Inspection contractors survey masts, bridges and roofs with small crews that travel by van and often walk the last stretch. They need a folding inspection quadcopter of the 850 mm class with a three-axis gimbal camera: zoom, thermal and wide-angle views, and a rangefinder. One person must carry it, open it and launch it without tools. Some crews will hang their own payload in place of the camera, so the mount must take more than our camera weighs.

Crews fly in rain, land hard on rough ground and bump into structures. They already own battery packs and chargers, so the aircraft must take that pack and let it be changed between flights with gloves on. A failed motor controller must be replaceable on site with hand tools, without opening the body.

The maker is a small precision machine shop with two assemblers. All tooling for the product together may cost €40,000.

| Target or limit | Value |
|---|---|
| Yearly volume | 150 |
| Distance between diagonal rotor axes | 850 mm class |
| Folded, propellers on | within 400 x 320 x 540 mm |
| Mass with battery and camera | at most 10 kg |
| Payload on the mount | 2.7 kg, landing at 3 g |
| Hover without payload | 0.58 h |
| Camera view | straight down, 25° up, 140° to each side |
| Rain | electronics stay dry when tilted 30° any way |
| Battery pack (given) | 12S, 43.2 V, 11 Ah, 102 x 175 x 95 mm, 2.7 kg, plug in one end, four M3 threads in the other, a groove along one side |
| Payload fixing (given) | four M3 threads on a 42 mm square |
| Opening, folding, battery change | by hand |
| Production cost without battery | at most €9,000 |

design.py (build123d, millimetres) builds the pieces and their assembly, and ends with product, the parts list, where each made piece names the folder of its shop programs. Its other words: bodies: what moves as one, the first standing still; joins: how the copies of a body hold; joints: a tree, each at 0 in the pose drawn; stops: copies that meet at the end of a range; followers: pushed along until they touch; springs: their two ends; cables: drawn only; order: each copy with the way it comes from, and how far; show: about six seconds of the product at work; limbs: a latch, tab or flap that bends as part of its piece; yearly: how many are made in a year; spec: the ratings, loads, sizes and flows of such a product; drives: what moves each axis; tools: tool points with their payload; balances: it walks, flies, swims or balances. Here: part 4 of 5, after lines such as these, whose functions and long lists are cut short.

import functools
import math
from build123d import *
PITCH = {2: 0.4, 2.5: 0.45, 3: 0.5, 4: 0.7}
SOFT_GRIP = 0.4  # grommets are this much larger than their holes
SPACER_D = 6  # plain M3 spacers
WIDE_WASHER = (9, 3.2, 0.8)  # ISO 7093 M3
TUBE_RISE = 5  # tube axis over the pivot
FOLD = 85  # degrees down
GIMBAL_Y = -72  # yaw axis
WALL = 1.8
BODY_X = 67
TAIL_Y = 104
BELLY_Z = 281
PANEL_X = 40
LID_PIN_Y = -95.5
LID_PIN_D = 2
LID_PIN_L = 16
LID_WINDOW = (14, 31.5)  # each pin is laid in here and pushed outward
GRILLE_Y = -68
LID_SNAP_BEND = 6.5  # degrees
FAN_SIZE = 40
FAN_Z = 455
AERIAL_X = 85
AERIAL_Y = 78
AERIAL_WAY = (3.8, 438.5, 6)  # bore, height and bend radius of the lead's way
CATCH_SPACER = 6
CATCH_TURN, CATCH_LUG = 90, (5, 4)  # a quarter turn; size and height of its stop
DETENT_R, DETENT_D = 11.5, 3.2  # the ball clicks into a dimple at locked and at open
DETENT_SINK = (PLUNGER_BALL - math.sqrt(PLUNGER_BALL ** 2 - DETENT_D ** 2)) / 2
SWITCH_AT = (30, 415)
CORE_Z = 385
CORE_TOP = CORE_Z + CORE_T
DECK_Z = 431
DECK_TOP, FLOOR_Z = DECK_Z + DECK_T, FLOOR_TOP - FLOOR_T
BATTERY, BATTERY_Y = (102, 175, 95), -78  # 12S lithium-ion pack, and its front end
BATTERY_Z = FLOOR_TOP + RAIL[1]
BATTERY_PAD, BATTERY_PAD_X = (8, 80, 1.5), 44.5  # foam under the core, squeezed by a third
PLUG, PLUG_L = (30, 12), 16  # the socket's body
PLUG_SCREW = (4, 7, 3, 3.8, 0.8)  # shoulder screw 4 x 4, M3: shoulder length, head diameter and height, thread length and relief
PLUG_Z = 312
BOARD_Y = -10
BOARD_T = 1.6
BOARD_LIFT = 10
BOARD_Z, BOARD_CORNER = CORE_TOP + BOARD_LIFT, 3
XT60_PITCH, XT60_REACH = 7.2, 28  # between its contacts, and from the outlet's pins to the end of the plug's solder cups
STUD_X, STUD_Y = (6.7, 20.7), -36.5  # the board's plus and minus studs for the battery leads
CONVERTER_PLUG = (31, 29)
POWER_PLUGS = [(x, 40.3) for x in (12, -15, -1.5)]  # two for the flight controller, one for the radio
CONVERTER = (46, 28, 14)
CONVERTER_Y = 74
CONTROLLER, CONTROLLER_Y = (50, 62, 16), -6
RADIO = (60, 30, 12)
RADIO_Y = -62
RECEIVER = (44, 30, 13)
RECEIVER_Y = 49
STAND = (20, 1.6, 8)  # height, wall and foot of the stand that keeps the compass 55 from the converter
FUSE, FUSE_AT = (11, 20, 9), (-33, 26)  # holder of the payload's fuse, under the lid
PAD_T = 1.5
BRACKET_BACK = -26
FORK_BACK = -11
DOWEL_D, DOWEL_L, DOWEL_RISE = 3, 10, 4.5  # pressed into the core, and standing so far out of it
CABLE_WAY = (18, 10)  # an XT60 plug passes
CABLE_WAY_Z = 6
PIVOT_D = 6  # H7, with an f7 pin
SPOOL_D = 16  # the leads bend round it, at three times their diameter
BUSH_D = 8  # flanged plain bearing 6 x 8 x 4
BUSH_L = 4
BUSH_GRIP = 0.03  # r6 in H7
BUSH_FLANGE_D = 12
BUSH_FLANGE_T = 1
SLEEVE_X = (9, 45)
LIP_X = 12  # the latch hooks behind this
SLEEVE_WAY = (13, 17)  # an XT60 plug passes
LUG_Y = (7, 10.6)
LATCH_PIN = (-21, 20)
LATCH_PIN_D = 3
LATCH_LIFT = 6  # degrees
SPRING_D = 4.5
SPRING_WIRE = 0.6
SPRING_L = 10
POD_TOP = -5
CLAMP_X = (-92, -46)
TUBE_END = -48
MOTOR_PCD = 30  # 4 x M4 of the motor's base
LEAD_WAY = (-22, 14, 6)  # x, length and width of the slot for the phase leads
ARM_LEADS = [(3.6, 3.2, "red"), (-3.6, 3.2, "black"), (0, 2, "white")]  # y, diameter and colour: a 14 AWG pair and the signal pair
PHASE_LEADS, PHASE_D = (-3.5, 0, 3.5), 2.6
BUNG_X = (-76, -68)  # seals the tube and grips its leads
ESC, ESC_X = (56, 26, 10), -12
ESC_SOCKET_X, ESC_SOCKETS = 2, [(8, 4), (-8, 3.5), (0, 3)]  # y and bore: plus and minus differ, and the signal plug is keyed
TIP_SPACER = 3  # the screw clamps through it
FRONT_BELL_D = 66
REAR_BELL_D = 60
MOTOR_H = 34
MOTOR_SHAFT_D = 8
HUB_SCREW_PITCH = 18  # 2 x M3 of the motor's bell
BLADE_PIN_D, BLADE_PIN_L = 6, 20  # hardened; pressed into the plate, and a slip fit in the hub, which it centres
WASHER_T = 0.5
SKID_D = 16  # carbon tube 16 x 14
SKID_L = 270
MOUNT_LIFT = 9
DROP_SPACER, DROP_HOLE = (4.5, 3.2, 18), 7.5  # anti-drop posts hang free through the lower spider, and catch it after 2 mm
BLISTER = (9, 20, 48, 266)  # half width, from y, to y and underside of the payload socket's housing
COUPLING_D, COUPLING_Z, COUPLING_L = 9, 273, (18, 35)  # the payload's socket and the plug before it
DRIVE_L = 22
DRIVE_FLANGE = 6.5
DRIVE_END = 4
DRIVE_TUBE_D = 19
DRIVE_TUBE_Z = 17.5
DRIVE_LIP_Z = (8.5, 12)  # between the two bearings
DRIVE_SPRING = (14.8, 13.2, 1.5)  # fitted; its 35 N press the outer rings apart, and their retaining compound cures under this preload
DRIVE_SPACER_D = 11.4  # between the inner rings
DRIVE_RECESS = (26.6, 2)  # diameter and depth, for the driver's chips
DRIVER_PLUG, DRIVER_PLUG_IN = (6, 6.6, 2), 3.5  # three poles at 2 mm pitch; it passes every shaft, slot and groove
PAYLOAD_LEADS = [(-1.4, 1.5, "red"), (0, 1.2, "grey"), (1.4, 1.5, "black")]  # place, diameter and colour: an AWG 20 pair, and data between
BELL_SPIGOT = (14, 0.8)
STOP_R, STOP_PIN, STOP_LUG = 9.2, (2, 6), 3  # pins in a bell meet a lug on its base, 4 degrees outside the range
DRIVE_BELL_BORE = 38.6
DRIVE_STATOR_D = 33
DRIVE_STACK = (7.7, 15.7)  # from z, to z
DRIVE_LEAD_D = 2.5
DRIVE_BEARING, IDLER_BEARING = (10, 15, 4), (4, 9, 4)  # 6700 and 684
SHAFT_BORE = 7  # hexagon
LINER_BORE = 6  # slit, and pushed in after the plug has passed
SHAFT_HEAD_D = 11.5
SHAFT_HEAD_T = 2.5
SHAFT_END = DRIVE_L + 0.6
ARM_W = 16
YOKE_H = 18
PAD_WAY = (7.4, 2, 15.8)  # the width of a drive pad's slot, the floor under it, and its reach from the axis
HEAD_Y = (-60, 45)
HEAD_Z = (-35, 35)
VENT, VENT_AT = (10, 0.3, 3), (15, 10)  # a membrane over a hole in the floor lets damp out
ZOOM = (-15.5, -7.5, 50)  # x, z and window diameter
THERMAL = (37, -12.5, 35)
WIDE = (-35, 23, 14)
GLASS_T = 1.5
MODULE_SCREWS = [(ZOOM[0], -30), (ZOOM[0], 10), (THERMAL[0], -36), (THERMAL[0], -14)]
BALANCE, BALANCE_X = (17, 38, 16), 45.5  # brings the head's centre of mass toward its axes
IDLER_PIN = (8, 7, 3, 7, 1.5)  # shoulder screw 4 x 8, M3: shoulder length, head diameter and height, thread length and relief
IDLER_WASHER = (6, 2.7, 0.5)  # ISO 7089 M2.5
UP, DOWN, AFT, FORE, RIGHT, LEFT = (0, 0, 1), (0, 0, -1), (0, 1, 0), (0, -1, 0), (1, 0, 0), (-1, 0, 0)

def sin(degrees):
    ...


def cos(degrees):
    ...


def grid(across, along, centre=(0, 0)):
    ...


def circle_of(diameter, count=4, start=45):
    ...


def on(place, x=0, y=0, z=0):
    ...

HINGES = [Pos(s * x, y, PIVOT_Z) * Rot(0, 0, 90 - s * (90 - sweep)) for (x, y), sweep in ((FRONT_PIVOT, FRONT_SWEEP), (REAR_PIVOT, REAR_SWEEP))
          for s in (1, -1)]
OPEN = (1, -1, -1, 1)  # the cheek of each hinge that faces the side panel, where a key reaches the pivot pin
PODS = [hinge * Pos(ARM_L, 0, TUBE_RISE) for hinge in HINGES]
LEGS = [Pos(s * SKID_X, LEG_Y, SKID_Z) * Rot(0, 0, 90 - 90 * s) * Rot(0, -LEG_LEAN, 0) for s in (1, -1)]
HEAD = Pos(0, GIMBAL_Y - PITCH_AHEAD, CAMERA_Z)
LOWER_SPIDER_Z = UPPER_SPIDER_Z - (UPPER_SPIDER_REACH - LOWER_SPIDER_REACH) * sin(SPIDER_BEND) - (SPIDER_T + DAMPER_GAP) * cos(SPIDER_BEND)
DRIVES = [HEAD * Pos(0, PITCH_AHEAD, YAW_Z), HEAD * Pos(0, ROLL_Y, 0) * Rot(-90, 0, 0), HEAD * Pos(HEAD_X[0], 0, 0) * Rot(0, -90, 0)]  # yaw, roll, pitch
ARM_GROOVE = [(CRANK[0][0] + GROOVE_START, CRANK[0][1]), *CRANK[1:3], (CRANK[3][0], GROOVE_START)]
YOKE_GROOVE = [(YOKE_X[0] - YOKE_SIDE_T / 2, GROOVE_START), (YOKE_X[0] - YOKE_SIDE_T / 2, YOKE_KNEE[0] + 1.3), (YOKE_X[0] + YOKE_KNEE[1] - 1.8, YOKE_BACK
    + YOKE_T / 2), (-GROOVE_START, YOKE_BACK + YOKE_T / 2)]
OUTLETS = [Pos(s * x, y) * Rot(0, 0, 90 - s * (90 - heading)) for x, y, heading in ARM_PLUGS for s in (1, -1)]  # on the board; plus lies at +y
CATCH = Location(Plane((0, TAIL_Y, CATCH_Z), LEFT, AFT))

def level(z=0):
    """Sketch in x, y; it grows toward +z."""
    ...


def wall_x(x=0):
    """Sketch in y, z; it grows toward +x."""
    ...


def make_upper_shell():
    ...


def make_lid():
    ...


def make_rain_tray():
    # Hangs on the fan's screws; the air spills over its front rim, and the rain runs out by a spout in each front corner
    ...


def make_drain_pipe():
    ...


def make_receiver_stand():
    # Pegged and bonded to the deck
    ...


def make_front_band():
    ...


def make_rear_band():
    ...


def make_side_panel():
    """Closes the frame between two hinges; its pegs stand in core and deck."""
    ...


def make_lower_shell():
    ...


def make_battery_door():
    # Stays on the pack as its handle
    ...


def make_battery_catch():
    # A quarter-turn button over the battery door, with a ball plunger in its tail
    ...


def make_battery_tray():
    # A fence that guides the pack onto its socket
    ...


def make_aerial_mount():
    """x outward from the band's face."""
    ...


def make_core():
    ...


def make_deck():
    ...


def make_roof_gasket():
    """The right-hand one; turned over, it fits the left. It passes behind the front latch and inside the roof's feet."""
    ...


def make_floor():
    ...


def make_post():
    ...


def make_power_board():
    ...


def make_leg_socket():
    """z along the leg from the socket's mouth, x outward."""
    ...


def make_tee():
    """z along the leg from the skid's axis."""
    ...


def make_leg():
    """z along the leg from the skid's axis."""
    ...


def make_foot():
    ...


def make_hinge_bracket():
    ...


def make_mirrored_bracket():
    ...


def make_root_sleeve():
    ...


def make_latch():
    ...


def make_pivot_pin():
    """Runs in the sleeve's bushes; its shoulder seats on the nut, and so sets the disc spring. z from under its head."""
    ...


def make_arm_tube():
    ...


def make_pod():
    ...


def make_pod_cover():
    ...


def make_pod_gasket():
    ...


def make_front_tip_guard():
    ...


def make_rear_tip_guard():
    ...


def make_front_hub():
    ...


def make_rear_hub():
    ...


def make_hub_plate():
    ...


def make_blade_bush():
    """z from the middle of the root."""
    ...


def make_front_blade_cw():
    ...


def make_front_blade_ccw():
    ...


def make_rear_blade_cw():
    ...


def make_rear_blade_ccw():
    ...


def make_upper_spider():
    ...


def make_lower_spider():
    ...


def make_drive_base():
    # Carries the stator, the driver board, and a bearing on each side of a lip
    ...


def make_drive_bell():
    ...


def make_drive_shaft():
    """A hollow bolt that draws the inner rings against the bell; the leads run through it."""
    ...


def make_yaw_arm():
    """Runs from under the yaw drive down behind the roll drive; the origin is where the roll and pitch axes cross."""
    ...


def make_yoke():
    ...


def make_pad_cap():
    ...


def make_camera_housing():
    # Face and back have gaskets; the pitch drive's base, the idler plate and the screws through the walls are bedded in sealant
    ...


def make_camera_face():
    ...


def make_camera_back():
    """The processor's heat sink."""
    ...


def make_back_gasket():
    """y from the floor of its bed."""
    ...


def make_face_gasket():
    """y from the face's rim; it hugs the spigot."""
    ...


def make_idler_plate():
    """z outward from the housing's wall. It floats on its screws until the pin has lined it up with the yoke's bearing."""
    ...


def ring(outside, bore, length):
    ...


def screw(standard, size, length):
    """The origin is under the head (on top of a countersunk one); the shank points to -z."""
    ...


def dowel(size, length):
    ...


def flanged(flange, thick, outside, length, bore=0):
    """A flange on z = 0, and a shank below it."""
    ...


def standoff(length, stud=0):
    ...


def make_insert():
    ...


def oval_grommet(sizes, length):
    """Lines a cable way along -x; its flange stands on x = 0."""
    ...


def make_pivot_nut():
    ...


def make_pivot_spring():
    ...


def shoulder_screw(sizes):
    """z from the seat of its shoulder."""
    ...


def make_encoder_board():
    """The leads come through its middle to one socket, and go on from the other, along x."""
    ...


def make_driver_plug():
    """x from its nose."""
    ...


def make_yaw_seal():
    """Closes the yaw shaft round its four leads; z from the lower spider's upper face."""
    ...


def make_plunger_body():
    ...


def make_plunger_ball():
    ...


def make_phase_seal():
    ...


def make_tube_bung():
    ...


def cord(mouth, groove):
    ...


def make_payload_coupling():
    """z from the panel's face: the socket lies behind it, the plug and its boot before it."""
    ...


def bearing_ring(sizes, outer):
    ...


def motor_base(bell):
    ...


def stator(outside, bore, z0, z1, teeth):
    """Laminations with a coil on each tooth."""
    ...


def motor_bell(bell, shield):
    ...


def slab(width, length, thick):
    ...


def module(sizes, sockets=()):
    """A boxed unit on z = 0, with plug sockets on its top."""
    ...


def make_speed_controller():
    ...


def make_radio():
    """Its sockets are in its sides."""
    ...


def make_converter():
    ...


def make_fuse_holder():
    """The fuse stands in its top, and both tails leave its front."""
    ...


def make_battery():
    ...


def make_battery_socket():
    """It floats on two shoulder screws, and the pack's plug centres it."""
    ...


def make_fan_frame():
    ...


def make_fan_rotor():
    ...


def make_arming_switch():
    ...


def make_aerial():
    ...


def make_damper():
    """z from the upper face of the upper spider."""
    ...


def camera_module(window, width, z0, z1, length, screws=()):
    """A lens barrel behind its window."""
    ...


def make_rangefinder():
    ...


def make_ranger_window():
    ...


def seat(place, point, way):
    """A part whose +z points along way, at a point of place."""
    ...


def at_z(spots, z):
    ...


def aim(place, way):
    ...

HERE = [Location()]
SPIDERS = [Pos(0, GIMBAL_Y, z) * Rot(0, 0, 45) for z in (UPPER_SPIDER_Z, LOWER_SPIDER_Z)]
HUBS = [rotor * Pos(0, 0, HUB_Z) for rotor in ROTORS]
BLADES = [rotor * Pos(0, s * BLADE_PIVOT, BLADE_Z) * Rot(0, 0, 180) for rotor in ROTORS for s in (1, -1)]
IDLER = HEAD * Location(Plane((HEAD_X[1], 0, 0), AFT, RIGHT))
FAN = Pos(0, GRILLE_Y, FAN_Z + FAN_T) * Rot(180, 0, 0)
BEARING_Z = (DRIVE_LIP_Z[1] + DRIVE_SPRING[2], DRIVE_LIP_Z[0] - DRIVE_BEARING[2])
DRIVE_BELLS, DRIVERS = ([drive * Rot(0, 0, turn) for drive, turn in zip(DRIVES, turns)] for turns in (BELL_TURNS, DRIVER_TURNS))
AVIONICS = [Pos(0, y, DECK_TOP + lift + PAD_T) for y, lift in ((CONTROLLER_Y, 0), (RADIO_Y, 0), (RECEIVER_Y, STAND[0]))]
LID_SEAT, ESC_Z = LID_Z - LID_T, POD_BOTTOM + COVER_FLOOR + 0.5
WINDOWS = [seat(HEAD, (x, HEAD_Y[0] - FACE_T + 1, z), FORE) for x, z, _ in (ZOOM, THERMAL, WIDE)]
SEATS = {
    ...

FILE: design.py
    "Balance weight": [HEAD * Location(Plane((BALANCE_X, HEAD_Y[1], 0), RIGHT, FORE))],
    "Video processor": [HEAD * Location(Plane((5, HEAD_Y[1], -1), RIGHT, FORE))],
    **{name: HERE for name in ("Core", "Deck", "Floor", "Upper shell", "Lid", "Front band", "Rear band", "Lower shell", "Battery tray", "Battery",
                               "Battery door", "Battery socket", "Rain tray", "Receiver stand")},
    **{name: [HEAD] for name in ("Yaw arm", "Arm cord", "Yoke", "Yoke cord", "Camera housing", "Camera face", "Camera back", "Zoom camera", "Thermal camera",
                                 "Wide camera", "Rangefinder", "Ranger window")},
    **{name: [place] for name, place in (
        ("Battery catch", CATCH), ("Fan frame", FAN), ("Fan rotor", FAN), ("Arming switch", seat(Location(), (SWITCH_AT[0], TAIL_Y, SWITCH_AT[1]), AFT)),
        ("Power board", Pos(0, BOARD_Y, BOARD_Z)), ("Fuse holder", Pos(*FUSE_AT, DECK_TOP)),
        ("Converter", Pos(0, CONVERTER_Y, CORE_TOP)), *zip(("Flight controller", "Radio", "Satellite receiver"), AVIONICS),
        *zip(("Upper spider", "Lower spider"), SPIDERS), ("Idler plate", IDLER), ("Grommet", Pos(0, GIMBAL_Y, LOWER_SPIDER_Z)),
        ("Payload coupling", seat(Location(), (0, BLISTER[1], COUPLING_Z), FORE)),
        *zip(("Zoom window", "Thermal window", "Wide window"), WINDOWS))},
}


def placed(name, part):
    return [place * part for place in SEATS[name]]


if __name__ == "__main__":
    assembly = Compound(children=[
        *placed("Core", make_core()),  # Core
        *placed("Deck", make_deck()),  # Deck
        *placed("Floor", make_floor()),  # Floor
        *placed("Post", make_post()),  # Post
        *placed("Upper shell", make_upper_shell()),  # Upper shell
        *placed("Lid", make_lid()),  # Lid
        *placed("Rain tray", make_rain_tray()),  # Rain tray
        *placed("Drain pipe", make_drain_pipe()),  # Drain pipe
        *placed("Receiver stand", make_receiver_stand()),  # Receiver stand
        *placed("Front band", make_front_band()),  # Front band
        *placed("Rear band", make_rear_band()),  # Rear band
        *placed("Side panel", make_side_panel()),  # Side panel
        *placed("Lower shell", make_lower_shell()),  # Lower shell
        *placed("Battery tray", make_battery_tray()),  # Battery tray
        *placed("Battery door", make_battery_door()),  # Battery door
        *placed("Battery catch", make_battery_catch()),  # Battery catch
        *placed("Aerial mount", make_aerial_mount()),  # Aerial mount
        *placed("Power board", make_power_board()),  # Power board
        *placed("Leg socket", make_leg_socket()),  # Leg socket
        *placed("Tee", make_tee()),  # Tee
        *placed("Foot", make_foot()),  # Foot
        *placed("Hinge bracket", make_hinge_bracket()),  # Hinge bracket
        *placed("Mirrored bracket", make_mirrored_bracket()),  # Mirrored bracket
        *placed("Root sleeve", make_root_sleeve()),  # Root sleeve
        *placed("Latch", make_latch()),  # Latch
        *placed("Pivot pin", make_pivot_pin()),  # Pivot pin
        *placed("Arm tube", make_arm_tube()),  # Arm tube
        *placed("Pod", make_pod()),  # Pod
        *placed("Pod cover", make_pod_cover()),  # Pod cover
        *placed("Pod gasket", make_pod_gasket()),  # Pod gasket
        *placed("Front tip guard", make_front_tip_guard()),  # Front tip guard
        *placed("Rear tip guard", make_rear_tip_guard()),  # Rear tip guard
        *placed("Front hub", make_front_hub()),  # Front hub
        *placed("Rear hub", make_rear_hub()),  # Rear hub
        *placed("Hub plate", make_hub_plate()),  # Hub plate
        *placed("Front blade CW", make_front_blade_cw()),  # Front blade CW
        *placed("Front blade CCW", make_front_blade_ccw()),  # Front blade CCW
        *placed("Rear blade CW", make_rear_blade_cw()),  # Rear blade CW
        *placed("Rear blade CCW", make_rear_blade_ccw()),  # Rear blade CCW
        *placed("Blade bush", make_blade_bush()),  # Blade bush
        *placed("Upper spider", make_upper_spider()),  # Upper spider
        *placed("Lower spider", make_lower_spider()),  # Lower spider
        *placed("Drive base", make_drive_base()),  # Drive base
        *placed("Drive bell", make_drive_bell()),  # Drive bell
        *placed("Drive shaft", make_drive_shaft()),  # Drive shaft
        *placed("Yaw arm", make_yaw_arm()),  # Yaw arm
        *placed("Yoke", make_yoke()),  # Yoke
        *placed("Pad cap", make_pad_cap()),  # Pad cap
        *placed("Camera housing", make_camera_housing()),  # Camera housing
        *placed("Camera face", make_camera_face()),  # Camera face
        *placed("Camera back", make_camera_back()),  # Camera back
        *placed("Back gasket", make_back_gasket()),  # Back gasket
        *placed("Face gasket", make_face_gasket()),  # Face gasket
        *placed("Roof gasket", make_roof_gasket()),  # Roof gasket
        *placed("Idler plate", make_idler_plate()),  # Idler plate
        *placed("Battery", make_battery()),  # Battery
        *placed("Battery socket", make_battery_socket()),  # Battery socket
        *placed("Converter", make_converter()),  # Converter
        *placed("Fuse holder", make_fuse_holder()),  # Fuse holder
        *placed("Fan frame", make_fan_frame()),  # Fan frame
        *placed("Fan rotor", make_fan_rotor()),  # Fan rotor
        *placed("Arming switch", make_arming_switch()),  # Arming switch
        *placed("Aerial", make_aerial()),  # Aerial
        *placed("Damper", make_damper()),  # Damper
        *placed("Rangefinder", make_rangefinder()),  # Rangefinder
        *placed("Ranger window", make_ranger_window()),  # Ranger window
        *placed("Phase seal", make_phase_seal()),  # Phase seal
        *placed("Tube bung", make_tube_bung()),  # Tube bung
        *placed("Payload coupling", make_payload_coupling()),  # Payload coupling
        *placed("Latch spring", ring(SPRING_D, SPRING_D - 2 * SPRING_WIRE, SPRING_L)),  # Latch spring
        *placed("Leg", make_leg()),  # Leg
        *placed("Skid", ring(SKID_D, SKID_D - 2, SKID_L)),  # Skid
        *placed("Skid plug", flanged(SKID_D - 0.4, 1, SKID_D - 2, 10)),  # Skid plug
        *placed("Pivot bush", flanged(BUSH_FLANGE_D, BUSH_FLANGE_T, BUSH_D + BUSH_GRIP, BUSH_L - BUSH_FLANGE_T, PIVOT_D)),  # Pivot bush
        *placed("Blade washer", ring(14, BLADE_PIN_D + 0.2, WASHER_T)),  # Blade washer
        *placed("Board standoff", standoff(BOARD_LIFT, stud=6)),  # Board standoff
        *placed("Mount standoff", standoff(MOUNT_LIFT)),  # Mount standoff
        *placed("Foam pad", slab(16, 24, PAD_T)),  # Foam pad
        *placed("Thermal pad", slab(*ESC[:2], 0.5)),  # Thermal pad
        *placed("Speed controller", make_speed_controller()),  # Speed controller
        *placed("Flight controller", module(CONTROLLER, grid(36, 16) + grid(20, 48))),  # Flight controller
        *placed("Radio", make_radio()),  # Radio
        *placed("Satellite receiver", module(RECEIVER)),  # Satellite receiver
        *placed("Video processor", module((60, 48, 9), grid(40, 30))),  # Video processor
        *placed("Front motor base", motor_base(FRONT_BELL_D)),  # Front motor base
        *placed("Front motor windings", stator(FRONT_BELL_D - 6, 20, 8, 22, 24)),  # Front motor windings
        *placed("Front motor bearing", ring(16, MOTOR_SHAFT_D + 0.04, 5)),  # Front motor bearing
        *placed("Front motor bell", motor_bell(FRONT_BELL_D, shield=True)),  # Front motor bell
        *placed("Rear motor base", motor_base(REAR_BELL_D)),  # Rear motor base
        *placed("Rear motor windings", stator(REAR_BELL_D - 6, 20, 8, 22, 24)),  # Rear motor windings
        *placed("Rear motor bearing", ring(16, MOTOR_SHAFT_D + 0.04, 5)),  # Rear motor bearing
        *placed("Rear motor bell", motor_bell(REAR_BELL_D, shield=False)),  # Rear motor bell
        *placed("Drive stator", stator(DRIVE_STATOR_D, DRIVE_TUBE_D + 0.04, *DRIVE_STACK, 12)),  # Drive stator
        *placed("Drive magnets", ring(DRIVE_BELL_BORE - 0.06, DRIVE_STATOR_D + 0.6, DRIVE_STACK[1] - DRIVE_STACK[0])),  # Drive magnets
        *placed("Drive spacer", ring(DRIVE_SPACER_D, DRIVE_BEARING[0] + 0.1, BEARING_Z[0] - DRIVE_LIP_Z[0])),  # Drive spacer
        *placed("Drive spring", ring(*DRIVE_SPRING)),  # Drive spring
        *placed("Drive shim", ring(DRIVE_SPACER_D, DRIVE_BEARING[0] + 0.1, DRIVE_L - DRIVE_END - DRIVE_TUBE_Z)),  # Drive shim
        *placed("Encoder ring", ring(14.4, SHAFT_HEAD_D + 0.05, 2)),  # Encoder ring
        *placed("Encoder board", make_encoder_board()),  # Encoder board
        *placed("Driver plug", make_driver_plug()),  # Driver plug
        *placed("Zoom camera", camera_module(ZOOM, 48, HEAD_Z[0] + 3, 15, 78, MODULE_SCREWS[:2])),  # Zoom camera
        *placed("Thermal camera", camera_module(THERMAL, 30, HEAD_Z[0] + 3, 6, 48, MODULE_SCREWS[2:])),  # Thermal camera
        *placed("Wide camera", camera_module(WIDE, 12, WIDE[1] - 6, WIDE[1] + 6, 16)),  # Wide camera
        *placed("Zoom window", ring(ZOOM[2], 0, GLASS_T)),  # Zoom window
        *placed("Thermal window", ring(THERMAL[2], 0, GLASS_T)),  # Thermal window
        *placed("Wide window", ring(WIDE[2], 0, GLASS_T)),  # Wide window
        *placed("Drive bearing outer", bearing_ring(DRIVE_BEARING, outer=True)),  # Drive bearing outer
        *placed("Drive bearing inner", bearing_ring(DRIVE_BEARING, outer=False)),  # Drive bearing inner
        *placed("Idler bearing outer", bearing_ring(IDLER_BEARING, outer=True)),  # Idler bearing outer
        *placed("Idler bearing inner", bearing_ring(IDLER_BEARING, outer=False)),  # Idler bearing inner
        *placed("Insert", make_insert()),  # Insert
        *placed("Wave washer", ring(12, 6.4, 0.5)),  # Wave washer
        *placed("Cable bush", oval_grommet(CABLE_WAY, FORK_BACK - BRACKET_BACK)),  # Cable bush
        *placed("Grommet", make_yaw_seal()),  # Grommet
        *placed("Vent patch", ring(VENT[0], 0, VENT[1])),  # Vent patch
        *placed("Balance weight", slab(*BALANCE)),  # Balance weight
        *placed("Catch spring", ring(12, 6.4, 0.5)),  # Catch spring
        *placed("Catch spacer", ring(SPACER_D, 3.2, CATCH_SPACER)),  # Catch spacer
        *placed("Catch washer", ring(*WIDE_WASHER)),  # Catch washer
        *placed("Pivot spring", make_pivot_spring()),  # Pivot spring
        *placed("Lead spool", ring(SPOOL_D, PIVOT_D + 0.2, 2 * LUG_Y[0] - 0.02)),  # Lead spool
        *placed("Plunger body", make_plunger_body()),  # Plunger body
        *placed("Plunger ball", make_plunger_ball()),  # Plunger ball
        *placed("Drop spacer", ring(*DROP_SPACER)),  # Drop spacer
        *placed("Drop washer", ring(*WIDE_WASHER)),  # Drop washer
        *placed("Idler washer", ring(*IDLER_WASHER)),  # Idler washer
        *placed("Tip spacer", ring(SPACER_D, 3.2, TIP_SPACER)),  # Tip spacer
        *placed("Tip washer", ring(*WIDE_WASHER)),  # Tip washer
        *placed("Battery pad", slab(*BATTERY_PAD)),  # Battery pad

        *placed("Sleeve grommet", oval_grommet(SLEEVE_WAY, LIP_X - SLEEVE_X[0] - 0.2)),  # Sleeve grommet
        *placed("Shaft liner", ring(SHAFT_BORE + SOFT_GRIP, LINER_BORE, SHAFT_END - BEARING_Z[1] + SHAFT_HEAD_T)),  # Shaft liner
        *placed("Lead sleeve", ring(DRIVE_LEAD_D + 0.2, 1.7, DRIVE_FLANGE - DRIVE_RECESS[1])),  # Lead sleeve
        *placed("Pad grommet", ring(BELL_SPIGOT[0] + SOFT_GRIP, LINER_BORE, PAD_WAY[1] - BELL_SPIGOT[1] - 0.1)),  # Pad grommet
        *placed("Arm cord", cord(wall_x(-ARM_W / 2), ARM_GROOVE)),  # Arm cord
        *placed("Yoke cord", cord(level(-YOKE_H / 2), YOKE_GROOVE)),  # Yoke cord
        *placed("Lid pin", dowel(LID_PIN_D, LID_PIN_L)),  # Lid pin
        *placed("Latch pin", dowel(LATCH_PIN_D, 30)),  # Latch pin
        *placed("Bracket dowel", dowel(DOWEL_D, DOWEL_L)),  # Bracket dowel
        *placed("Idler pin", shoulder_screw(IDLER_PIN)),  # Idler pin
        *placed("Blade pin", dowel(BLADE_PIN_D, BLADE_PIN_L)),  # Blade pin
        *placed("Stop pin", dowel(*STOP_PIN)),  # Stop pin
        *placed("Socket screw", screw("ISO7380", 3, 12)),  # Socket screw
        *placed("Upper post screw", screw("ISO7380", 3, 12)),  # Upper post screw
        *placed("Catch screw", screw("ISO7380", 3, 12)),  # Catch screw
        *placed("Band screw", screw("ISO7380", 3, 8)),  # Band screw
        *placed("Deck screw", screw("ISO7380", 3, 8)),  # Deck screw
        *placed("Lower post screw", screw("ISO7380", 3, 8)),  # Lower post screw
        *placed("Tip screw", screw("ISO7380", 3, 8)),  # Tip screw
        *placed("Board screw", screw("ISO7380", 3, 6)),  # Board screw
        *placed("Mount screw", screw("ISO7380", 3, 25)),  # Mount screw
        *placed("Pivot nut", make_pivot_nut()),  # Pivot nut
        *placed("Door screw", screw("ISO7380", 3, 10)),  # Door screw
        *placed("Bracket screw", screw("ISO7380", 4, 12)),  # Bracket screw
        *placed("Motor screw", screw("ISO7380", 4, 8)),  # Motor screw
        *placed("Cross screw", screw("ISO7380", 2.5, 4)),  # Cross screw
        *placed("Pod screw", screw("ISO7380", 2.5, 4)),  # Pod screw
        *placed("Leg screw", screw("ISO7380", 2.5, 4)),  # Leg screw
        *placed("Module screw", screw("ISO7380", 2.5, 6)),  # Module screw
        *placed("Ranger screw", screw("ISO7380", 2.5, 10)),  # Ranger screw
        *placed("Floor screw", screw("ISO10642", 3, 6)),  # Floor screw
        *placed("Shell screw", screw("ISO4762", 3, 10)),  # Shell screw
        *placed("Leg pinch screw", screw("ISO4762", 3, 10)),  # Leg pinch screw
        *placed("Sleeve screw", screw("ISO4762", 3, 10)),  # Sleeve screw
        *placed("Clamp screw", screw("ISO4762", 3, 8)),  # Clamp screw
        *placed("Hub screw", screw("ISO4762", 3, 25)),  # Hub screw
        *placed("Cover screw", screw("ISO4762", 2.5, 16)),  # Cover screw
        *placed("Base screw", screw("ISO4762", 2.5, 10)),  # Base screw
        *placed("Bell screw", screw("ISO4762", 2.5, 8)),  # Bell screw
        *placed("Spider screw", screw("ISO4762", 2.5, 5)),  # Spider screw
        *placed("Face screw", screw("ISO4762", 2, 6)),  # Face screw
        *placed("Aerial screw", screw("TAPPING", 2.2, 6.5)),  # Aerial screw
        *placed("Plug screw", shoulder_screw(PLUG_SCREW)),  # Plug screw
        *placed("Idler screw", screw("TAPPING", 2.2, 6.5)),  # Idler screw
        *placed("Back screw", screw("TAPPING", 2.2, 13)),  # Back screw
        *placed("Fan screw", screw("TAPPING", 2.9, 19)),  # Fan screw
    ])


# ---- The product
def copies(name, *numbers):
    return [f"{name}-{n}" for n in numbers or range(1, len(SEATS[name]) + 1)]


def share(k, count, *names):
    """The copies of these pieces that belong to the k-th of count like assemblies."""
    return [copy for name in names for n in [len(SEATS[name]) // count] for copy in copies(name)[k * n:(k + 1) * n]]


def place_of(copy):
    name, _, number = copy.rpartition("-")
    return SEATS[name][int(number) - 1]


def put(names, way=UP, travel=30):
    """Steps for copies that come along a direction of their own; those that agree share a step."""
    steps = {}
    for copy in names:
        steps.setdefault(tuple(aim(place_of(copy), way)), []).append(copy)
    return [{"put": together, "from": list(direction), "travel": travel} for direction, together in steps.items()]


def group(name, steps, way, travel):
    return [{"group": name, "steps": steps}, {"put": ["@" + name], "from": list(way), "travel": travel}]


def start(*names):
    return [{"put": list(names)}]


def made(name, material, finish, **more):
    return {name: {"folder": name.lower().replace(" ", "_"), "material": material, "finish": finish, **more}}


def bought(what, material, finish, grams, **more):
    return {"bought": what, "material": material, "finish": finish, "grams": grams, **more}


def tapped(size, points, way, depth, male=False, pitch=None):
    return [{"male": male, "d": size, "pitch": pitch or PITCH[size], "from": list(p), "to": list(Vector(p) + Vector(way) * depth)} for p in points]


def motor(end, what, grams):
    return {f"{end} motor base": bought(what, "aluminium 7075", "black anodised", grams[0], threads=tapped(4, at_z(circle_of(MOTOR_PCD), 0), UP, 5.5)),
            f"{end} motor windings": bought(what, "copper on silicon steel", "copper", grams[1]),
            f"{end} motor bearing": bought(what, "bearing steel", "steel", 4),
            f"{end} motor bell": bought(what, "aluminium and steel", "#1b1b1d paint", grams[2], threads=tapped(3, [(0, s * HUB_SCREW_PITCH / 2, MOTOR_H)
                for s in (1, -1)], DOWN, 7))}


ARMS = ("front right", "front left", "rear right", "rear left")
AXES = ("yaw", "roll", "pitch")
HUB_COPIES = copies("Front hub") + copies("Rear hub")
GUARD_COPIES = copies("Front tip guard") + copies("Rear tip guard")
BRACKET_COPIES = ["Hinge bracket-1", "Mirrored bracket-1", "Mirrored bracket-2", "Hinge bracket-2"]
STOP_COPIES = [copies("Stop pin", 1), copies("Stop pin", 2, 3), copies("Stop pin", 4, 5)]
BLADE_COPIES = [copy for name in ("Front blade CW", "Front blade CCW", "Rear blade CCW", "Rear blade CW") for copy in copies(name)]
BLADE_NAMES = [f"{arm} blade {n}" for arm in ARMS for n in (1, 2)]
BLADE_OVERSWING = 2.1  # past parallel, until the blade's neck meets the hub
STATOR_SIDE = ("Drive base", "Drive stator", "Drive bearing outer", "Drive spring", "Encoder board", "Driver plug", "Lead sleeve", "Base screw")
ROTOR_SIDE = ("Drive bell", "Drive magnets", "Drive shaft", "Drive bearing inner", "Drive spacer", "Drive shim", "Encoder ring", "Shaft liner")
CAMERA_PIECES = ("Camera housing", "Camera face", "Camera back", "Zoom camera", "Thermal camera", "Wide camera", "Rangefinder", "Video processor",
                 "Balance weight", "Zoom window", "Thermal window", "Wide window", "Ranger window", "Back gasket", "Face gasket", "Vent patch",
                 "Idler plate", "Idler pin", "Idler bearing inner", "Idler washer", "Idler screw", "Face screw", "Back screw", "Module screw", "Ranger screw")
ARM_PIECES = ("Root sleeve", "Pivot bush", "Sleeve screw", "Cross screw", "Arm tube", "Pod", "Pod cover", "Pod gasket", "Cover screw", "Clamp screw",
              "Speed controller", "Thermal pad", "Tip spacer", "Tip washer", "Tip screw", "Motor screw", "Phase seal", "Tube bung", "Sleeve grommet",
              "Pod screw", "Lead spool")
AL, AL_HARD = "aluminium 6061-T6", "aluminium 7075-T6"
PLATE = "#18181a anodised"
SHELL, RED, GIMBAL_PAINT = "#2c2d2f paint", "#b5100e paint", "#47484b paint"
GREY, GUNMETAL, RED_METAL, BRIGHT = "#6b6d70 anodised", "#47484b anodised", "#b5100e anodised", "#dcdcdc anodised"
BLACK, PALE, CARBON = "#141415 plastic", "#b4b4b1 plastic", "#18181a plastic"
BRIGHT_SCREWS = ("Clamp screw", "Cover screw", "Ranger screw", "Sleeve screw", "Cross screw", "Deck screw", "Leg pinch screw", "Face screw", "Idler screw",
                 "Leg screw", "Pod screw")


def motor_parts(k, *parts):
    return share(k % 2, 2, *(f"{'Rear' if k > 1 else 'Front'} motor {part}" for part in parts))


def arm_steps(k):
    """The harness is drawn through the loose tube, and the bung wrapped round it and pressed in. Its three small plugs go one by one through the pod's empty
    clamp, and the tube follows them; they are plugged into the controller as the cover goes on. The XT60 at its other end passes sleeve and bracket."""
    def own(*names):
        return share(k, 4, *names)

    name, pod = ARMS[k], PODS[k]
    lid = start(*own("Pod cover")) + put(own("Thermal pad")) + put(own("Speed controller")) + put(own("Pod gasket"))
    root = start(*own("Root sleeve")) + put(own("Pivot bush"), UP, 10) + put(own("Sleeve grommet"), RIGHT, 40)
    tube = start(*own("Arm tube")) + put(own("Tube bung"), RIGHT, 30)
    steps = (start(*own("Pod")) + put([GUARD_COPIES[k]], RIGHT, 10) + put(own("Tip spacer"), UP, 25) + put(own("Tip washer"), UP, 25)
             + put(own("Tip screw"), UP, 35)
             + put(own("Phase seal"), UP, 10) + put(motor_parts(k, "base", "windings", "bearing", "bell"), UP, 40) + put(own("Motor screw"))
             + group(f"{name} tube", tube, aim(pod, LEFT), 50) + put(own("Pod screw"), UP, 10) + put(own("Clamp screw"))
             + group(f"{name} cover", lid, DOWN, 20) + put(own("Cover screw"))
             + group(f"{name} root", root, aim(pod, LEFT), 40) + put(own("Cross screw"), UP, 10) + put(own("Sleeve screw"), UP, 25))
    return (group(f"{name} arm", steps, aim(pod, RIGHT), 30) + put(own("Pivot spring"), LEFT, 25) + put(own("Lead spool"), LEFT, 25)
            + put(own("Pivot nut"), DOWN, 5) + put(own("Pivot pin"), UP, 35))


def propeller_steps(k):
    def own(*names):
        return share(k, 4, *names)

    steps = start(*own("Hub plate")) + put(own("Blade pin"), UP, 10) + put(own("Blade washer"), UP, 15)
    for n in (2 * k, 2 * k + 1):
        steps += group(BLADE_NAMES[n], start(*copies("Blade bush", n + 1)) + put([BLADE_COPIES[n]], UP, 15), UP, 30)
    steps += put(own("Wave washer"), UP, 8) + put([HUB_COPIES[k]], UP, 15)
    return group(f"{ARMS[k]} propeller", steps, UP, 30) + put(own("Hub screw"))


def drive_steps(k):
    def own(*names):
        return share(k, 3, *names)

    upper, lower = zip(own("Drive bearing outer"), own("Drive bearing inner"))
    bell = start(*own("Drive bell")) + put(STOP_COPIES[k], UP, 10) + put(own("Drive magnets"), DOWN, 15)
    steps = (start(*own("Drive base")) + put(own("Lead sleeve"), DOWN, 10) + put(own("Drive stator")) + put(lower, DOWN, 20) + put(own("Drive spacer"))
             + put(own("Drive spring")) + put(upper, UP, 20) + put(own("Drive shim")) + group(f"{AXES[k]} bell", bell, aim(DRIVES[k], UP), 20))
    return steps + put(own("Drive shaft"), DOWN) + put(own("Encoder ring"), DOWN, 10) + put(own("Encoder board"), DOWN, 10)


def leg_steps(k):
    def own(*names):
        return share(k, 2, *names)

    steps = (start(*own("Tee")) + put(own("Skid"), UP, 160) + put(own("Skid plug"), UP, 15) + put(own("Foot"), UP, 50) + put(own("Leg"), UP, 35)
             + put(own("Leg screw")[:1], UP, 10) + put(own("Leg pinch screw")[2:], UP, 15))
    return group(f"leg {k + 1}", steps, aim(LEGS[k], DOWN), 40) + put(own("Leg screw")[1:], UP, 8) + put(own("Leg pinch screw")[:2], UP, 12)


def over_spigot(name, steps, off, away):
    """A group that comes in from away, and then goes the last millimetre onto a drive's spigot."""
    return [{"group": name, "steps": steps}, {"put": ["@" + name], "path": [list(off), list(away)]}]


def plug_step(k, outlet, *further):
    """A plug goes into a socket of the k-th driver, which lies open to the fingers."""
    way = [aim(DRIVERS[k], (DRIVER_PLUG_IN + 0.5, 0, 0)), aim(DRIVERS[k], (0, 0, -10)), *map(list, further)]
    return [{"put": [share(k, 3, "Driver plug")[outlet]], "path": way}]


def inlet_steps(k, *further):
    """The plug comes through the bare shaft, and the slit liner follows it round the leads."""
    return plug_step(k, 0, *further) + put(share(k, 3, "Shaft liner"), UP, 25)


def gimbal_steps():
    """From the yaw drive down to the camera: each driver is plugged before the next link covers it, and its outlet lead is threaded on through that link,
    with the video lead."""
    face = (start("Camera face-1") + put(copies("Zoom window") + copies("Thermal window") + copies("Wide window"), UP, 10)
            + put(copies("Ranger window"), FORE, 10) + put(copies("Wide camera") + copies("Rangefinder"), AFT, 20) + put(copies("Ranger screw"))
            + put(copies("Face gasket"), AFT, 50))
    back = start("Camera back-1") + put(copies("Video processor") + copies("Balance weight"), UP, 10)
    head = (start("Camera housing-1") + put(copies("Vent patch"), UP, 10) + group("pitch drive", drive_steps(2) + plug_step(2, 1), LEFT, 10)
            + put(share(2, 3, "Base screw"), UP, 14) + put(copies("Back gasket"), AFT, 10) + group("camera back", back, AFT, 30) + put(copies("Back screw"), UP, 22))
    mount = (start("Lower spider-1") + put(copies("Damper"), UP, 20) + put(copies("Upper spider"), UP, 20)
             + put(copies("Drop spacer"), DOWN, 20) + put(copies("Drop washer"), UP, 5) + put(copies("Mount standoff"), UP, 5)
             + put(copies("Mount screw"), UP, 28))
    return (start("Yaw arm-1") + group("yaw drive", drive_steps(0) + inlet_steps(0) + plug_step(0, 1), UP, 10) + put(share(0, 3, "Base screw"), UP, 15)
            + group("roll drive", drive_steps(1), FORE, 10) + put(share(0, 2, "Bell screw"), UP, 15) + inlet_steps(1) + plug_step(1, 1)
            + put(copies("Yoke"), FORE, 15) + put(share(1, 3, "Base screw"), UP, 14)
            + over_spigot("camera head", head, RIGHT, (0, -120, 0)) + put(share(1, 2, "Bell screw"), UP, 12)
            + put(copies("Idler plate"), (0, -1, 0), 55) + put(copies("Idler bearing outer") + copies("Idler bearing inner"), UP, 10)
            + put(copies("Idler pin"), UP, 20) + put(copies("Idler washer"), UP, 12) + put(copies("Idler screw"), UP, 15) + inlet_steps(2, (0, -80, 0))
            + put(copies("Zoom camera") + copies("Thermal camera"), FORE, 100) + put(copies("Module screw")) + group("camera face", face, FORE, 55)
            + put(copies("Face screw"), UP, 10) + put(copies("Arm cord"), LEFT, 20) + put(copies("Yoke cord"), DOWN, 20)
            + put(copies("Pad grommet"), UP, 10) + put(copies("Pad cap"), UP, 5) + group("damper mount", mount, UP, 30) + put(copies("Spider screw"), UP, 25)
            + put(copies("Grommet"), UP, 20))


def order():
    """The belly goes on early, so that its leads are joined from above while the frame is still open."""
    tray = start("Battery tray-1") + put(copies("Battery socket"), AFT, 20) + put(copies("Plug screw"), UP, 10)
    belly = (start("Lower shell-1") + put(copies("Insert", 5, 6, 7, 8), UP, 8) + put(copies("Payload coupling"), UP, 25) + put(copies("Drain pipe"), UP, 120)
             + put(copies("Floor"), UP, 155) + put(copies("Floor screw", 1, 2, 3, 4), UP, 10) + group("battery tray", tray, UP, 155)
             + put(copies("Post"), UP, 20) + put(copies("Lower post screw"), UP, 25) + group("gimbal", gimbal_steps(), DOWN, 20)
             + put(copies("Floor screw", 5, 6, 7, 8), UP, 10))
    tail = (start("Rear band-1") + put(copies("Insert", 3, 4, 9), UP, 8) + put(copies("Arming switch"), UP, 22) + put(copies("Aerial mount"), RIGHT, 10)
            + put(copies("Aerial screw"), UP, 10) + put(copies("Aerial"), DOWN, 15))
    lid_pins = [{"put": [copy], "path": [[s * (LID_WINDOW[0] + 0.5 - PANEL_X + LID_PIN_L / 2), 0, 0], [0, 0, -45]]} for copy, s in zip(copies("Lid pin"), (1, -1))]
    roof = (start("Upper shell-1") + put(copies("Lid"), UP, 20) + lid_pins
            + put(copies("Fan frame") + copies("Fan rotor"), UP, 40) + put(copies("Rain tray"), DOWN, 30) + put(copies("Fan screw"), UP, 25))
    pack = start("Battery-1") + put(copies("Battery door"), AFT, 10) + put(copies("Door screw"), UP, 15)
    catch = start("Battery catch-1") + put(copies("Plunger body") + copies("Plunger ball"), DOWN, 12)
    steps = (start("Core-1") + put(copies("Bracket dowel"), UP, 10) + put(copies("Leg socket"), DOWN, 10) + put(copies("Socket screw"), UP, 15)
             + put(copies("Battery pad"), DOWN, 5))
    for k, name in enumerate(ARMS):
        bracket = start(BRACKET_COPIES[k]) + put(share(k, 4, "Cable bush"), RIGHT, 18)
        steps += group(f"{name} bracket", bracket, UP, 10) + put(share(k, 4, "Bracket screw"), UP, 15)
    steps += group("belly", belly, DOWN, 60) + put(copies("Upper post screw"), UP, 15) + leg_steps(0) + leg_steps(1)
    for k in range(4):
        steps += arm_steps(k) + put(share(k, 4, "Latch"), UP, 15) + put(share(k, 4, "Latch pin"), (0, 0, OPEN[k]), 32)
    steps += (put(copies("Board standoff"), UP, 10) + put(copies("Power board") + copies("Converter"), UP, 45) + put(copies("Board screw"), UP, 10)
              + group("front band", start("Front band-1") + put(copies("Insert", 1, 2), UP, 8), UP, 50) + group("rear band", tail, UP, 130)
              + put(copies("Band screw"), UP, 10)
              + put(copies("Side panel"), UP, 10) + put(copies("Latch spring"), UP, 12) + put(copies("Deck"), UP, 25) + put(copies("Deck screw"), UP, 10)
              + [{"put": copies("Roof gasket"), "from": list(UP), "travel": 10}]
              + put(copies("Receiver stand") + copies("Fuse holder"), UP, 10) + put(copies("Foam pad"), UP, 10)
              + put(copies("Flight controller") + copies("Radio") + copies("Satellite receiver"), UP, 10)
              + group("roof", roof, UP, 40) + put(copies("Shell screw"), UP, 25)
              + group("battery", pack, AFT, 200) + put(copies("Catch spacer"), UP, 10) + group("catch", catch, AFT, 10)
              + put(copies("Catch spring"), UP, 10) + put(copies("Catch washer"), UP, 10) + put(copies("Catch screw"), UP, 15))
    return steps + [step for k in range(4) for step in propeller_steps(k)]


def bodies():
    links = {"frame": []}  # the lower spider, which floats on its dampers, counts as frame
    for k, name in enumerate(ARMS):
        links[f"{name} arm"] = share(k, 4, *ARM_PIECES) + [GUARD_COPIES[k]] + motor_parts(k, "base", "windings", "bearing")
        links[f"{name} latch"] = share(k, 4, "Latch")
        links[f"{name} rotor"] = motor_parts(k, "bell") + [HUB_COPIES[k]] + share(k, 4, "Hub plate", "Hub screw", "Blade pin", "Blade washer", "Wave washer")
    links |= {name: [copy, bush] for name, copy, bush in zip(BLADE_NAMES, BLADE_COPIES, copies("Blade bush"))}
    links["yaw arm"] = (share(0, 3, *STATOR_SIDE) + share(0, 1, "Yaw arm", "Arm cord") + copies("Pad cap", 1, 2) + share(0, 2, "Pad grommet", "Bell screw")
                        + share(1, 3, *ROTOR_SIDE) + STOP_COPIES[1])
    links["yoke"] = (share(1, 3, *STATOR_SIDE) + share(0, 1, "Yoke", "Yoke cord", "Idler bearing outer") + copies("Pad cap", 3)
                     + share(1, 2, "Pad grommet", "Bell screw") + share(2, 3, *ROTOR_SIDE) + STOP_COPIES[2])
    links["camera"] = share(2, 3, *STATOR_SIDE) + share(0, 1, *CAMERA_PIECES)
    return links | {"lid": copies("Lid"), "battery": share(0, 1, "Battery", "Battery door", "Door screw"),
                    "catch": share(0, 1, "Battery catch", "Plunger body"), "catch ball": copies("Plunger ball"), "fan": copies("Fan rotor")}


def hinge_joint(name, on_body, moves, place, way, **more):
    return {"name": name, "type": "hinge", "on": on_body, "moves": moves, "at": list(place.position), "axis": aim(place, way), **more}


def joints():
    out = []
    for k, name in enumerate(ARMS):
        # With its arm down, a latch sinks 3 degrees below 0, onto its bracket
        # A front guard's rubber fins flex 1.5 mm over the skid near the end of the fold, and then keep the arm in
        out += [hinge_joint(f"{name} latch", "frame", f"{name} latch", HINGES[k] * Pos(LATCH_PIN[0], 0, LATCH_PIN[1]), FORE, range=[0, LATCH_LIFT]),
                hinge_joint(f"{name} fold", "frame", f"{name} arm", HINGES[k], AFT, range=[0, FOLD], after={f"{name} latch": LATCH_LIFT},
                            holds_by=share(k, 4, "Latch", "Root sleeve")),
                hinge_joint(f"{name} rotor", f"{name} arm", f"{name} rotor", HUBS[k], DOWN if k in (0, 3) else UP)]
    for n, name in enumerate(BLADE_NAMES):
        out.append(hinge_joint(name, f"{ARMS[n // 2]} rotor", name, BLADES[n], UP if n % 2 else DOWN, range=[-BLADE_OVERSWING, 180 + BLADE_OVERSWING],
                               holds_by=[f"Wave washer-{n + 1}", f"Blade bush-{n + 1}"]))
    return out + [hinge_joint("gimbal yaw", "frame", "yaw arm", DRIVES[0], UP, range=[-160, 160]), hinge_joint("gimbal roll", "yaw arm", "yoke", DRIVES[1], UP,
        range=[-45, 45]),
                  hinge_joint("gimbal pitch", "yoke", "camera", DRIVES[2], DOWN, range=[-30, 90]), hinge_joint("fan", "frame", "fan", FAN, UP),
                  hinge_joint("lid", "frame", "lid", Pos(0, LID_PIN_Y, LID_SEAT), RIGHT, range=[0, LID_OPEN], after={"lid snap": LID_SNAP_BEND},
                              holds_by=["Lid-1", "Upper shell-1"]),
                  hinge_joint("catch", "frame", "catch", CATCH, UP, range=[0, CATCH_TURN], holds_by=["Catch spring-1", "Battery catch-1"]),
                  {"name": "catch ball", "type": "slide", "on": "catch", "moves": "catch ball", "at": list(on(CATCH, 0, DETENT_R)), "axis": list(AFT),
                   "range": [0, round(DETENT_SINK + 0.02, 2)]},
                  {"name": "battery", "type": "slide", "on": "frame", "moves": "battery", "at": [0, 0, BATTERY_Z], "axis": list(AFT), "range": [0, 195],
                   "after": {"catch": CATCH_TURN}, "comes_out": True,
                   "holds_by": ["Battery catch-1", "Battery door-1"]}]


def joins():
    def pairs(first, second, how):
        ones, others = copies(first), copies(second) if isinstance(second, str) else second
        return [[copy, others[n * len(others) // len(ones)], how] for n, copy in enumerate(ones)]

    bells = [bell for bell, pins in zip(copies("Drive bell"), STOP_COPIES) for _ in pins]
    hosts = ["Front band-1"] * 2 + ["Rear band-1"] * 2 + ["Lower shell-1"] * 4 + ["Rear band-1"]  # their knurled inserts are heat-set
    table = {
        "press": [("Pivot bush", "Root sleeve"), ("Latch pin", BRACKET_COPIES), ("Cable bush", BRACKET_COPIES), ("Bracket dowel", "Core"), ("Foot", "Skid"),
                  ("Skid plug", "Skid"), ("Sleeve grommet", "Root sleeve"), ("Tube bung", "Arm tube"), ("Phase seal", "Pod"),
                  ("Shaft liner", "Drive shaft"), ("Lead sleeve", "Drive base"), ("Arm cord", "Yaw arm"), ("Yoke cord", "Yoke"), ("Insert", hosts),
                  ("Pad grommet", ["Yaw arm-1", "Yoke-1"]), ("Stop pin", bells), ("Blade pin", "Hub plate"), ("Driver plug", "Encoder board")],
        "overmould": [("Blade bush", BLADE_COPIES)],
        "clamp": [("Arm tube", "Root sleeve"), ("Arm tube", "Pod"), ("Leg", "Leg socket"), ("Leg", "Tee")],
        "snap": [("Arming switch", "Rear band"), ("Damper", "Upper spider"), ("Damper", "Lower spider"), ("Payload coupling", "Lower shell")],
        "glue": [("Thermal pad", "Pod cover"), ("Speed controller", "Thermal pad"), ("Skid", "Tee"), ("Lid pin", "Upper shell"), ("Aerial", "Aerial mount"),
                 ("Foam pad", ["Deck-1", "Deck-1", "Receiver stand-1"]), ("Foam pad", ["Flight controller-1", "Radio-1", "Satellite receiver-1"]), ("Drive stator", "Drive base"),
                 ("Drive magnets", "Drive bell"), ("Drive bearing outer", "Drive base"), ("Encoder ring", "Drive shaft"), ("Encoder board", "Drive base"),
                 ("Idler bearing outer", "Yoke"), ("Balance weight", "Camera back"), ("Battery tray", "Floor"), ("Battery pad", "Core"),
                 ("Video processor", "Camera back"), ("Pad cap", ["Yaw arm-1", "Yaw arm-1", "Yoke-1"]),
                 ("Drain pipe", "Lower shell"), ("Receiver stand", "Deck"), ("Fuse holder", "Deck"), ("Roof gasket", "Deck"), ("Vent patch", "Camera housing"),
                 ("Grommet", "Lower spider"), ("Plunger body", "Battery catch"),
                 *[(name, "Camera face") for name in ("Zoom window", "Thermal window", "Wide window", "Ranger window", "Wide camera")]],
    }
    return [join for how, rows in table.items() for row in rows for join in pairs(*row, how)]


def cable(diameter, colour, *stops):
    """stops: body and point; the cable passes each point along the line between its neighbours."""
    points = [Vector(point) for _, point in stops]
    legs = [(b - a).normalized() for a, b in zip(points, points[1:])]
    ways = [legs[0], *((a + b).normalized() for a, b in zip(legs, legs[1:])), legs[-1]]
    return {"d": diameter, "finish": f"{colour} rubber", "through": [[body, [round(v, 2) for v in point], [round(v, 3) for v in way]] for (body, _), point,
        way in zip(stops, points, ways)]}


def abreast(across, *stops):
    """The stops of three payload leads, side by side along the direction across."""
    return [[(body, Vector(point) + Vector(across) * shift) for body, point in stops] for shift, _, _ in PAYLOAD_LEADS]


def trio(*lengths, thin=False):
    """24 V, data and ground, through these lengths in turn; a sensor's leads are all as thin as the data lead."""
    return [cable(PAYLOAD_LEADS[1][1] if thin else diameter, colour, *sum(stops, [])) for (_, diameter, colour), *stops in zip(PAYLOAD_LEADS, *lengths)]


def fixed(*points):
    return [("frame", point) for point in points]


def arm_cables(k):
    s, arm, hinge, pod, top, esc_top = (1, -1)[k % 2], f"{ARMS[k]} arm", HINGES[k], PODS[k], DECK_TOP + PAD_T, ESC_Z + ESC[2]
    outlet, over, runs = Pos(0, BOARD_Y, BOARD_Z + BOARD_T + 4.2) * OUTLETS[k], SPOOL_D / 2 + 1.7, []
    for (y, diameter, colour), (socket, _) in zip(ARM_LEADS, ESC_SOCKETS):
        if y:
            loop = [(-32, socket, -14.5), (-18, socket, -14.5)]
            source = [on(outlet, x, y) for x in (3, XT60_REACH - 2, XT60_REACH)]
        else:
            loop = [(-34, -3, -10.8), (-27, -8, -10.8), (-18, -7, -11.3)]  # round the phase leads
            at = CONTROLLER_Y - 12 + 20 * (k // 2)
            source = [(s * CONTROLLER[0] / 2, at, top + 8), (s * 36, at, top + 6), (s * 42, at - 2, DECK_Z - 2)]
        bracket = [on(hinge, x, y, z) for x, z in ((BRACKET_BACK - 2, CABLE_WAY_Z - 0.5), (FORK_BACK, CABLE_WAY_Z + 2.3), (0, over))]
        waves = [on(hinge, SLEEVE_X[1] + 29 * n, y, TUBE_RISE + 7 * (-1) ** n) for n in range(1, 7)]  # about 20 mm of slack; the fold takes 14
        along = [on(hinge, SLEEVE_X[0], y, over), on(hinge, SLEEVE_X[1], y, TUBE_RISE + 5), *waves,
                 *(on(pod, x, y, z) for x, z in ((CLAMP_X[0], 0), (BUNG_X[0] - 4, 0), (BUNG_X[0], 0), (BUNG_X[1], 0), (BUNG_X[1] + 3, 0), (TUBE_END - 8, -3),
                                                 (TUBE_END, -7.5))),
                 *(on(pod, *point) for point in ((TUBE_END + 6, 1.4 * y, -12.3), *loop, (ESC_SOCKET_X - 8, socket, -12.5), (ESC_SOCKET_X - 2, socket, -13.5),
                                                 (ESC_SOCKET_X, socket, esc_top)))]
        runs.append(cable(diameter, colour, *fixed(*source, *bracket), *((arm, point) for point in along)))
    return runs + [cable(PHASE_D, "black", *((arm, on(pod, LEAD_WAY[0], y, z)) for z in (esc_top - 4, POD_TOP + 8))) for y in PHASE_LEADS]


def body_cables():
    board, top, runs = BOARD_Z + BOARD_T, DECK_TOP + PAD_T, []
    _, way_z, bend = AERIAL_WAY
    for s in (1, -1):
        for x, stud, colour in zip((4, 11), STUD_X, ("red", "black")):  # battery leads, 10 AWG, with ring lugs
            runs.append(cable(5.5, colour, *fixed((s * x, BATTERY_Y - 12.5, PLUG_Z + PLUG[1] / 2), (s * x, BATTERY_Y - 12, 335), (s * stud, BATTERY_Y - 9, CORE_Z - 5),
                                                  (s * stud, BATTERY_Y + 1, board + 1), (s * stud, BATTERY_Y + 18, board + 7), (s * stud, BOARD_Y + STUD_Y, board + 7))))
        runs.append(cable(1.4, "black", *fixed((s * (RADIO[0] / 2 - 3), RADIO_Y, top + 5), (s * 38, RADIO_Y, top + 5), (s * 50, RADIO_Y + 8, top + 5),
                                               (s * 54, RADIO_Y + 25, top + 4), (s * 54, AERIAL_Y - 15, top + 4), (s * 60, AERIAL_Y - 1, way_z),
                                               (s * BODY_X, AERIAL_Y, way_z),
                                               *((s * (AERIAL_X - bend + bend * sin(a)), AERIAL_Y, way_z - bend + bend * cos(a)) for a in (0, 30, 60, 90)))))
    x, y, socket = CONVERTER_PLUG[0], BOARD_Y + CONVERTER_PLUG[1], (CONVERTER_Y - 8, CORE_TOP + CONVERTER[2] - 2)
    runs.append(cable(3, "black", *fixed((x, y, board + 7), (x - 1, y + 3, board + 17), (x - 8, y + 22, board + 21), (13, socket[0] - 5, board + 13), (12, *socket))))
    for s, (x, y) in zip((1, -1), POWER_PLUGS):  # six cores each: 5 V and ground, and in the second the current and voltage signals
        runs.append(cable(2.4, "grey", *fixed((x, BOARD_Y + y, board + 4), (x + s, BOARD_Y + y - 3, board + 15), (s * 28, CONTROLLER_Y + 12, board + 19),
                                              (s * 42, CONTROLLER_Y - 1, DECK_Z - 2), (s * 39, CONTROLLER_Y - 2, top + 9),
                                              (s * CONTROLLER[0] / 2, CONTROLLER_Y - 2, top + 12))))
    x, y = POWER_PLUGS[2]
    runs.append(cable(2, "grey", *fixed((x, BOARD_Y + y, board + 4), (x - 2, BOARD_Y + y - 4, board + 15), (-16, -6, board + 19), (-36, -23, DECK_Z - 8),
                                        (-42, -26, DECK_Z + 1), (-38, -32, top + 6), (-25, -38, top + 6), (-22, RADIO_Y + RADIO[1] / 2, top + 6),
                                        (-22, RADIO_Y + RADIO[1] / 2 - 3, top + 6))))
    runs += [cable(2.4, "grey", *fixed((10, CONTROLLER_Y - CONTROLLER[1] / 2, top + 6), (10, RADIO_Y + RADIO[1] / 2 - 3, top + 6))),
             cable(2.4, "grey", *fixed((10, CONTROLLER_Y + 24, top + CONTROLLER[2]), (10, CONTROLLER_Y + 26.5, top + STAND[0] + 3),
                                       (10, CONTROLLER_Y + 33, top + STAND[0] + 6), (10, RECEIVER_Y - RECEIVER[1] / 2, top + STAND[0] + 6)))]
    for side, colour in ((0.55, "red"), (-0.55, "black")):  # the fan's leads pass over the tray's low rim
        runs.append(cable(1, colour, *fixed((-10, CONTROLLER_Y - 24 + side, top + CONTROLLER[2]), (-16, CONTROLLER_Y - 26 + side, FAN_Z + 2), (-48, -38 + side, FAN_Z + 5),
                                            (side - 55, -48, FAN_Z + 7), (side - 55, GRILLE_Y + 5, FAN_Z + 8), (-48, GRILLE_Y - side, FAN_Z + 8),
                                            (-FAN_SIZE / 2, GRILLE_Y - side, FAN_Z + 8))))
    runs.append(cable(1.6, "grey", *fixed((SWITCH_AT[0], TAIL_Y - 18, SWITCH_AT[1]), (SWITCH_AT[0], 76, SWITCH_AT[1] + 3), (SWITCH_AT[0], 73, DECK_Z),
                                          (SWITCH_AT[0], 62, top + 6), (SWITCH_AT[0], 40, top + 6), (CONTROLLER[0] / 2, CONTROLLER_Y + 26, top + 6))))
    # The 24 V pair rises to the fuse together, and the plus lead is cut there
    (x, y), z = (FUSE_AT[0], FUSE_AT[1] - FUSE[1] / 2), DECK_TOP + FUSE[2] / 2
    feed = fixed((-12, *socket), (-12, socket[0] - 5, board + 14), (-22, 40, DECK_Z - 6), (-41, 18, DECK_Z - 6), (-44, 10, DECK_Z), (-41, 8, z))
    supply = fixed((-39, 4, z), (-40, 2, DECK_Z), (-34, -2, DECK_Z - 4), (-8, -22, DECK_Z - 4), (-5, -40, DECK_Z - 4), (-20, -70, DECK_Z - 7), (-28, -88, board + 6))
    (rising, _, ground), (fused, _, onward) = abreast(RIGHT, *feed), abreast(RIGHT, *supply)
    runs.append(cable(*PAYLOAD_LEADS[0][1:], *rising, *fixed((x - 3, y - 3, z), (x - 2.5, y, z))))
    video = fixed(*((-22, RADIO_Y - RADIO[1] / 2 + y, top + 6) for y in (3, 0)), (-22.5, -82, top + 4), (-23, -85.5, DECK_Z + 1),
                  (-25, -88, DECK_Z - 8))
    under, inner = (FLOOR_Z + BELLY_Z + WALL) / 2, BLISTER[1] + COUPLING_L[0]
    down = fixed((-27, -94, CORE_Z), (-24, -98, 335), (-13, -97.5, 303), (-9.5, -93.5, 291), (-9.5, -91.5, FLOOR_Z), (-9.5, -87, under), (-9.5, -80, under),
                 (0, -20, under), (0, inner - 8, under), (0, inner, under), (0, inner + 5.5, (under + COUPLING_Z) / 2), (0, inner + 1, COUPLING_Z),
                 (0, inner, COUPLING_Z))
    return runs + trio([fixed((x + 2.5, y, z), (x + 2, y - 5, z)) + fused, video, ground + onward], abreast(RIGHT, *down))
